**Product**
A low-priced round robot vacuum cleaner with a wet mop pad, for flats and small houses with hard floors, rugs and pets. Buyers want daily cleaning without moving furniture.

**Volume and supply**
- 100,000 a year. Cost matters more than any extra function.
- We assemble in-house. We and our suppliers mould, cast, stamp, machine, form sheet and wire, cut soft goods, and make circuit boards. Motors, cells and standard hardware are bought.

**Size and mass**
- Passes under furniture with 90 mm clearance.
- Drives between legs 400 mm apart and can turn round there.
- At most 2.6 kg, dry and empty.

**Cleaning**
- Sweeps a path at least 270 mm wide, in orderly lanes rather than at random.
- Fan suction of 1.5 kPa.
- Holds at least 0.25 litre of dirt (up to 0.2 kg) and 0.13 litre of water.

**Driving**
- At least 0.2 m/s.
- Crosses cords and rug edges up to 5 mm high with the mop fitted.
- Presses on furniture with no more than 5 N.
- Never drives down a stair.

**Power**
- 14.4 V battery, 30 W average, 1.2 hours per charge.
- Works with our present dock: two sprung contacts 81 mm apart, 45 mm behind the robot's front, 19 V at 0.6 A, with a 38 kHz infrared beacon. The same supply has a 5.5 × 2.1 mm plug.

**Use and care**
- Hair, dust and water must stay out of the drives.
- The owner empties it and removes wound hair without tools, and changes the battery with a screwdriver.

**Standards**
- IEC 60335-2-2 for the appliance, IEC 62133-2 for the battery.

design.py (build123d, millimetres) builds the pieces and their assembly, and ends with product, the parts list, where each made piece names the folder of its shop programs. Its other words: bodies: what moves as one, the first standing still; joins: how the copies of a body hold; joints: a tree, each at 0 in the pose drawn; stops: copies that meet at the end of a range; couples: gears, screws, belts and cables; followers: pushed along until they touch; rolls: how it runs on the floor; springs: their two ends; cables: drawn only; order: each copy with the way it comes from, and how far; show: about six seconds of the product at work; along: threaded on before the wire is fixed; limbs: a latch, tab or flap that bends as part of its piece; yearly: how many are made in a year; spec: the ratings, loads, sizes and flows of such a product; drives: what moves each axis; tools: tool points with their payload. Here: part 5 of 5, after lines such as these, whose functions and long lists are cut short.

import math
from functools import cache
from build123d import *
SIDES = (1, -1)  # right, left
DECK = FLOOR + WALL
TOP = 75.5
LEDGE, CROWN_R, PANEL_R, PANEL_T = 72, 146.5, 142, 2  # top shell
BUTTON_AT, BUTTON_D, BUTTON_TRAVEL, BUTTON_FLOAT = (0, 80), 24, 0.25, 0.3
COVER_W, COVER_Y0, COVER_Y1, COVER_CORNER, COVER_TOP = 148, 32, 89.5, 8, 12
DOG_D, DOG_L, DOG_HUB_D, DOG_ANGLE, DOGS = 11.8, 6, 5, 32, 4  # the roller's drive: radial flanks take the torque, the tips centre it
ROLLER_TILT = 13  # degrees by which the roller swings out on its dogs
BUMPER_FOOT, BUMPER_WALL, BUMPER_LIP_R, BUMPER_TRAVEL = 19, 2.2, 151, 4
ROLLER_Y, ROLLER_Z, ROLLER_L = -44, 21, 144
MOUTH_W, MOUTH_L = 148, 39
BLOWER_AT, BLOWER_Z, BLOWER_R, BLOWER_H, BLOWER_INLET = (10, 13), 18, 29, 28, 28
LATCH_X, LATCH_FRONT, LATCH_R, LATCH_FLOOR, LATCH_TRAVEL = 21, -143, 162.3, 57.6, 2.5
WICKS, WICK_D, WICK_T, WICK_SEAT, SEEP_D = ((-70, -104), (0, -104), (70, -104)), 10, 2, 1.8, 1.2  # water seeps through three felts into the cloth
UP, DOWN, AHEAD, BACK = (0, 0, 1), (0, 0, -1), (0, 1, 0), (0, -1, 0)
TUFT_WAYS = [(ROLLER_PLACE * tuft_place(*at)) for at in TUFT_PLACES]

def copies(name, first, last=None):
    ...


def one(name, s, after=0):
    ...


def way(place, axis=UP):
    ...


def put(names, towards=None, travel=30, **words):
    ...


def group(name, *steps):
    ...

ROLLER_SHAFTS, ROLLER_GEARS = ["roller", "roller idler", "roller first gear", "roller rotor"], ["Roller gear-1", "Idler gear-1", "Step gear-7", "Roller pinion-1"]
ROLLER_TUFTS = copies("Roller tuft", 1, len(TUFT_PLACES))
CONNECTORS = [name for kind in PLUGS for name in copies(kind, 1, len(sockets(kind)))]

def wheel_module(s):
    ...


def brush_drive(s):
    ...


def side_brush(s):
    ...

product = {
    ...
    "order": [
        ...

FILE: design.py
        *wheel_module(1), *wheel_module(-1),
        group("roller", put("Roller core-1"), put("Roller blade-1", (1, 0, 0), ROLLER_L), *[put(name, way(place), 14) for name, place in zip(ROLLER_TUFTS, TUFT_WAYS)],
              put("Roller plug-1", (1, 0, 0)), put("Roller plug-2", (-1, 0, 0)), put("Roller pin-1", (1, 0, 0)), put("Bearing cap-1", (1, 0, 0))),
        group("roller gear case", put("Roller gear case-1"), put("Roller bush-1", (-1, 0, 0)), put("Roller felt-1", (1, 0, 0)), put(copies("Roller gear pin", 2, 3), (-1, 0, 0))),
        group("roller unit", put("Roller housing-1"), put("Inlet gasket-1", BACK), put(["Roller motor-1", "Roller motor shaft-1"], (1, 0, 0), 15), put("@roller gear case", (-1, 0, 0)),
              put(copies("Roller motor screw", 1, 2), (-1, 0, 0)), *[put(ROLLER_GEARS[k], (-1, 0, 0)) for k in (3, 2, 0, 1)], put("Roller gear pin-1", (-1, 0, 0)),
              put("Roller gear cover-1", (-1, 0, 0)), put(copies("Gear cover screw", 1, 2), (-1, 0, 0))),
        put("@roller unit", UP, 80), put(copies("Housing screw", 1, 4), UP, 50), put(copies("Well cover", 1, 2), UP), put(copies("Well screw", 1, 4), UP),
        *brush_drive(1), *brush_drive(-1),
        put(["Blower-1", "Impeller-1", *copies("Blower mount", 1, 3)], UP, 60), put(copies("Blower screw", 1, 3), UP, 40), put("Blower gasket-1", UP),
        group("duct", put("Duct floor-1"), put("Duct cover-1", UP), put("Outlet gasket-1", BACK)), put("@duct", UP), put(copies("Duct screw", 1, 2), UP),
        *[put([one("Microswitch", s), one("Microswitch lever", s)], UP, 40) for s in SIDES], put(copies("Switch screw", 1, 2), UP), put(copies("Cliff sensor", 1, 3), UP, 50), put(copies("Obstacle board", 1, 6), UP),
        group("main board", put("Main board-1"), put(CONNECTORS, UP, 15)), put("@main board", UP, 40), put(copies("Board screw", 1, 4), UP), put(copies("Return spring", 1, 2), UP, 40),
        group("filter", put("Filter frame-1"), put("Filter mesh-1", UP), put("Filter foam-1", UP), put("Pleated filter-1", UP), put("Filter band-1", in_place="wound")),
        group("bin lid", put("Bin lid-1"), put(copies("Magnet", 3, 4), DOWN), put("Return spring-3", UP), put("Bin latch-1", UP), put(copies("Washer", 1, 2), DOWN), put(copies("Latch screw", 1, 2), DOWN), put("@filter", DOWN)),
        group("bin", put("Bin-1"), put(copies("Magnet", 1, 2), UP), put("Inlet flap-1", None, path=[[0, -5, 0], [0, 0, 40]]), put("Lid seal-1", UP), put("@bin lid", UP),
              *[put(one("Hinge pin", s), (s, 0, 0), 15) for s in SIDES]),
        put("@bin", BACK, 110),
        group("button board", put("Button board-1"), put(["Tact switch-1", "Tact plunger-1"], UP, 10)),
        group("top", put("Top shell-1"), put("Top panel-1", UP), put("Button-1", DOWN), put("@button board", DOWN), put(copies("Button board screw", 1, 2), DOWN)),
        put("@top", UP, 70), put(copies("Shell screw", 1, 8), DOWN, 70),
        group("bumper", put("Bumper-1"), put("Bumper window-1", AHEAD)), put("@bumper", AHEAD, 170), put("Bumper strip-1", DOWN, 40), put(copies("Strip screw", 1, 8), DOWN),
        put("Battery coupling-1", DOWN), put("Battery-1", DOWN, 40), put("Battery cover-1", None, turn={"at": [0, COVER_Y1, DECK], "axis": [1, 0, 0], "angle": 15}, path=[[0, -5, -1.3], [0, 0, -30]]), put(copies("Cover screw", 1, 2), DOWN),
        put("@roller", None, turn={"at": [DOG_L / 2 - ROLLER_L / 2, ROLLER_Y, ROLLER_Z - 3.2], "axis": [0, 1, 0], "angle": ROLLER_TILT},
            path=[way(Rot(0, ROLLER_TILT, 0), (DOG_L + 1.5, 0, 0)), [0, 0, -50]]),
        group("guard", put("Guard-1"), put("Scraper-1", DOWN), put(copies("Scraper screw", 1, 4), DOWN)), put("@guard", DOWN),
        *side_brush(1), *side_brush(-1),
        group("mop", put("Mop carrier-1"), put("Tank lid-1", UP), put("Tank stopper-1", UP), put(copies("Mop plug", 1, 2), UP), put(copies("Wick", 1, len(WICKS)), DOWN, 10),
              *[put([f"Hook tape-{k}", f"Loop tape-{k}"], DOWN, 10) for k in (1, 2)], put(["Ramp hook tape-1", "Ramp loop tape-1"], DOWN, 10), put("Mop pad-1", DOWN)), put("@mop", DOWN),
    ],
    "show": [
        {"move": {"button": BUTTON_TRAVEL}, "seconds": 0.3},
        {"move": {"button": 0, "roll": 300, "right brush": 1080, "left brush": -1080, "roller": 2160, "fan": 3600}, "seconds": 2, "steady": True},
        {"move": {"roll": 304, "bumper": BUMPER_TRAVEL}, "seconds": 0.3},
        {"move": {"roll": 150, "bumper": 0, "caster swivel": 180, "right brush": 1800, "left brush": -1800, "roller": 3600, "fan": 6000}, "seconds": 1.4, "steady": True},
        {"move": {"bin latch": LATCH_TRAVEL}, "seconds": 0.3},
        {"move": {"bin": 50}, "seconds": 0.8}, {"move": {"bin": 0}, "seconds": 0.7}, {"move": {"bin latch": 0}, "seconds": 0.2},
    ],
    "spec": {"size": [330, 336, TOP + PANEL_T], "grams": 2300, "volts": 14.4, "watts": 30, "run_hours": 1.2,
             "flows": [{"of": "air", "bar": 0.015, "in": [0, ROLLER_Y - MOUTH_L / 2 + 2, DECK], "out": [BLOWER_AT[0] + 35, BLOWER_AT[1] - 20, BLOWER_Z + 19], "open": {"flap": 60}}]},
}
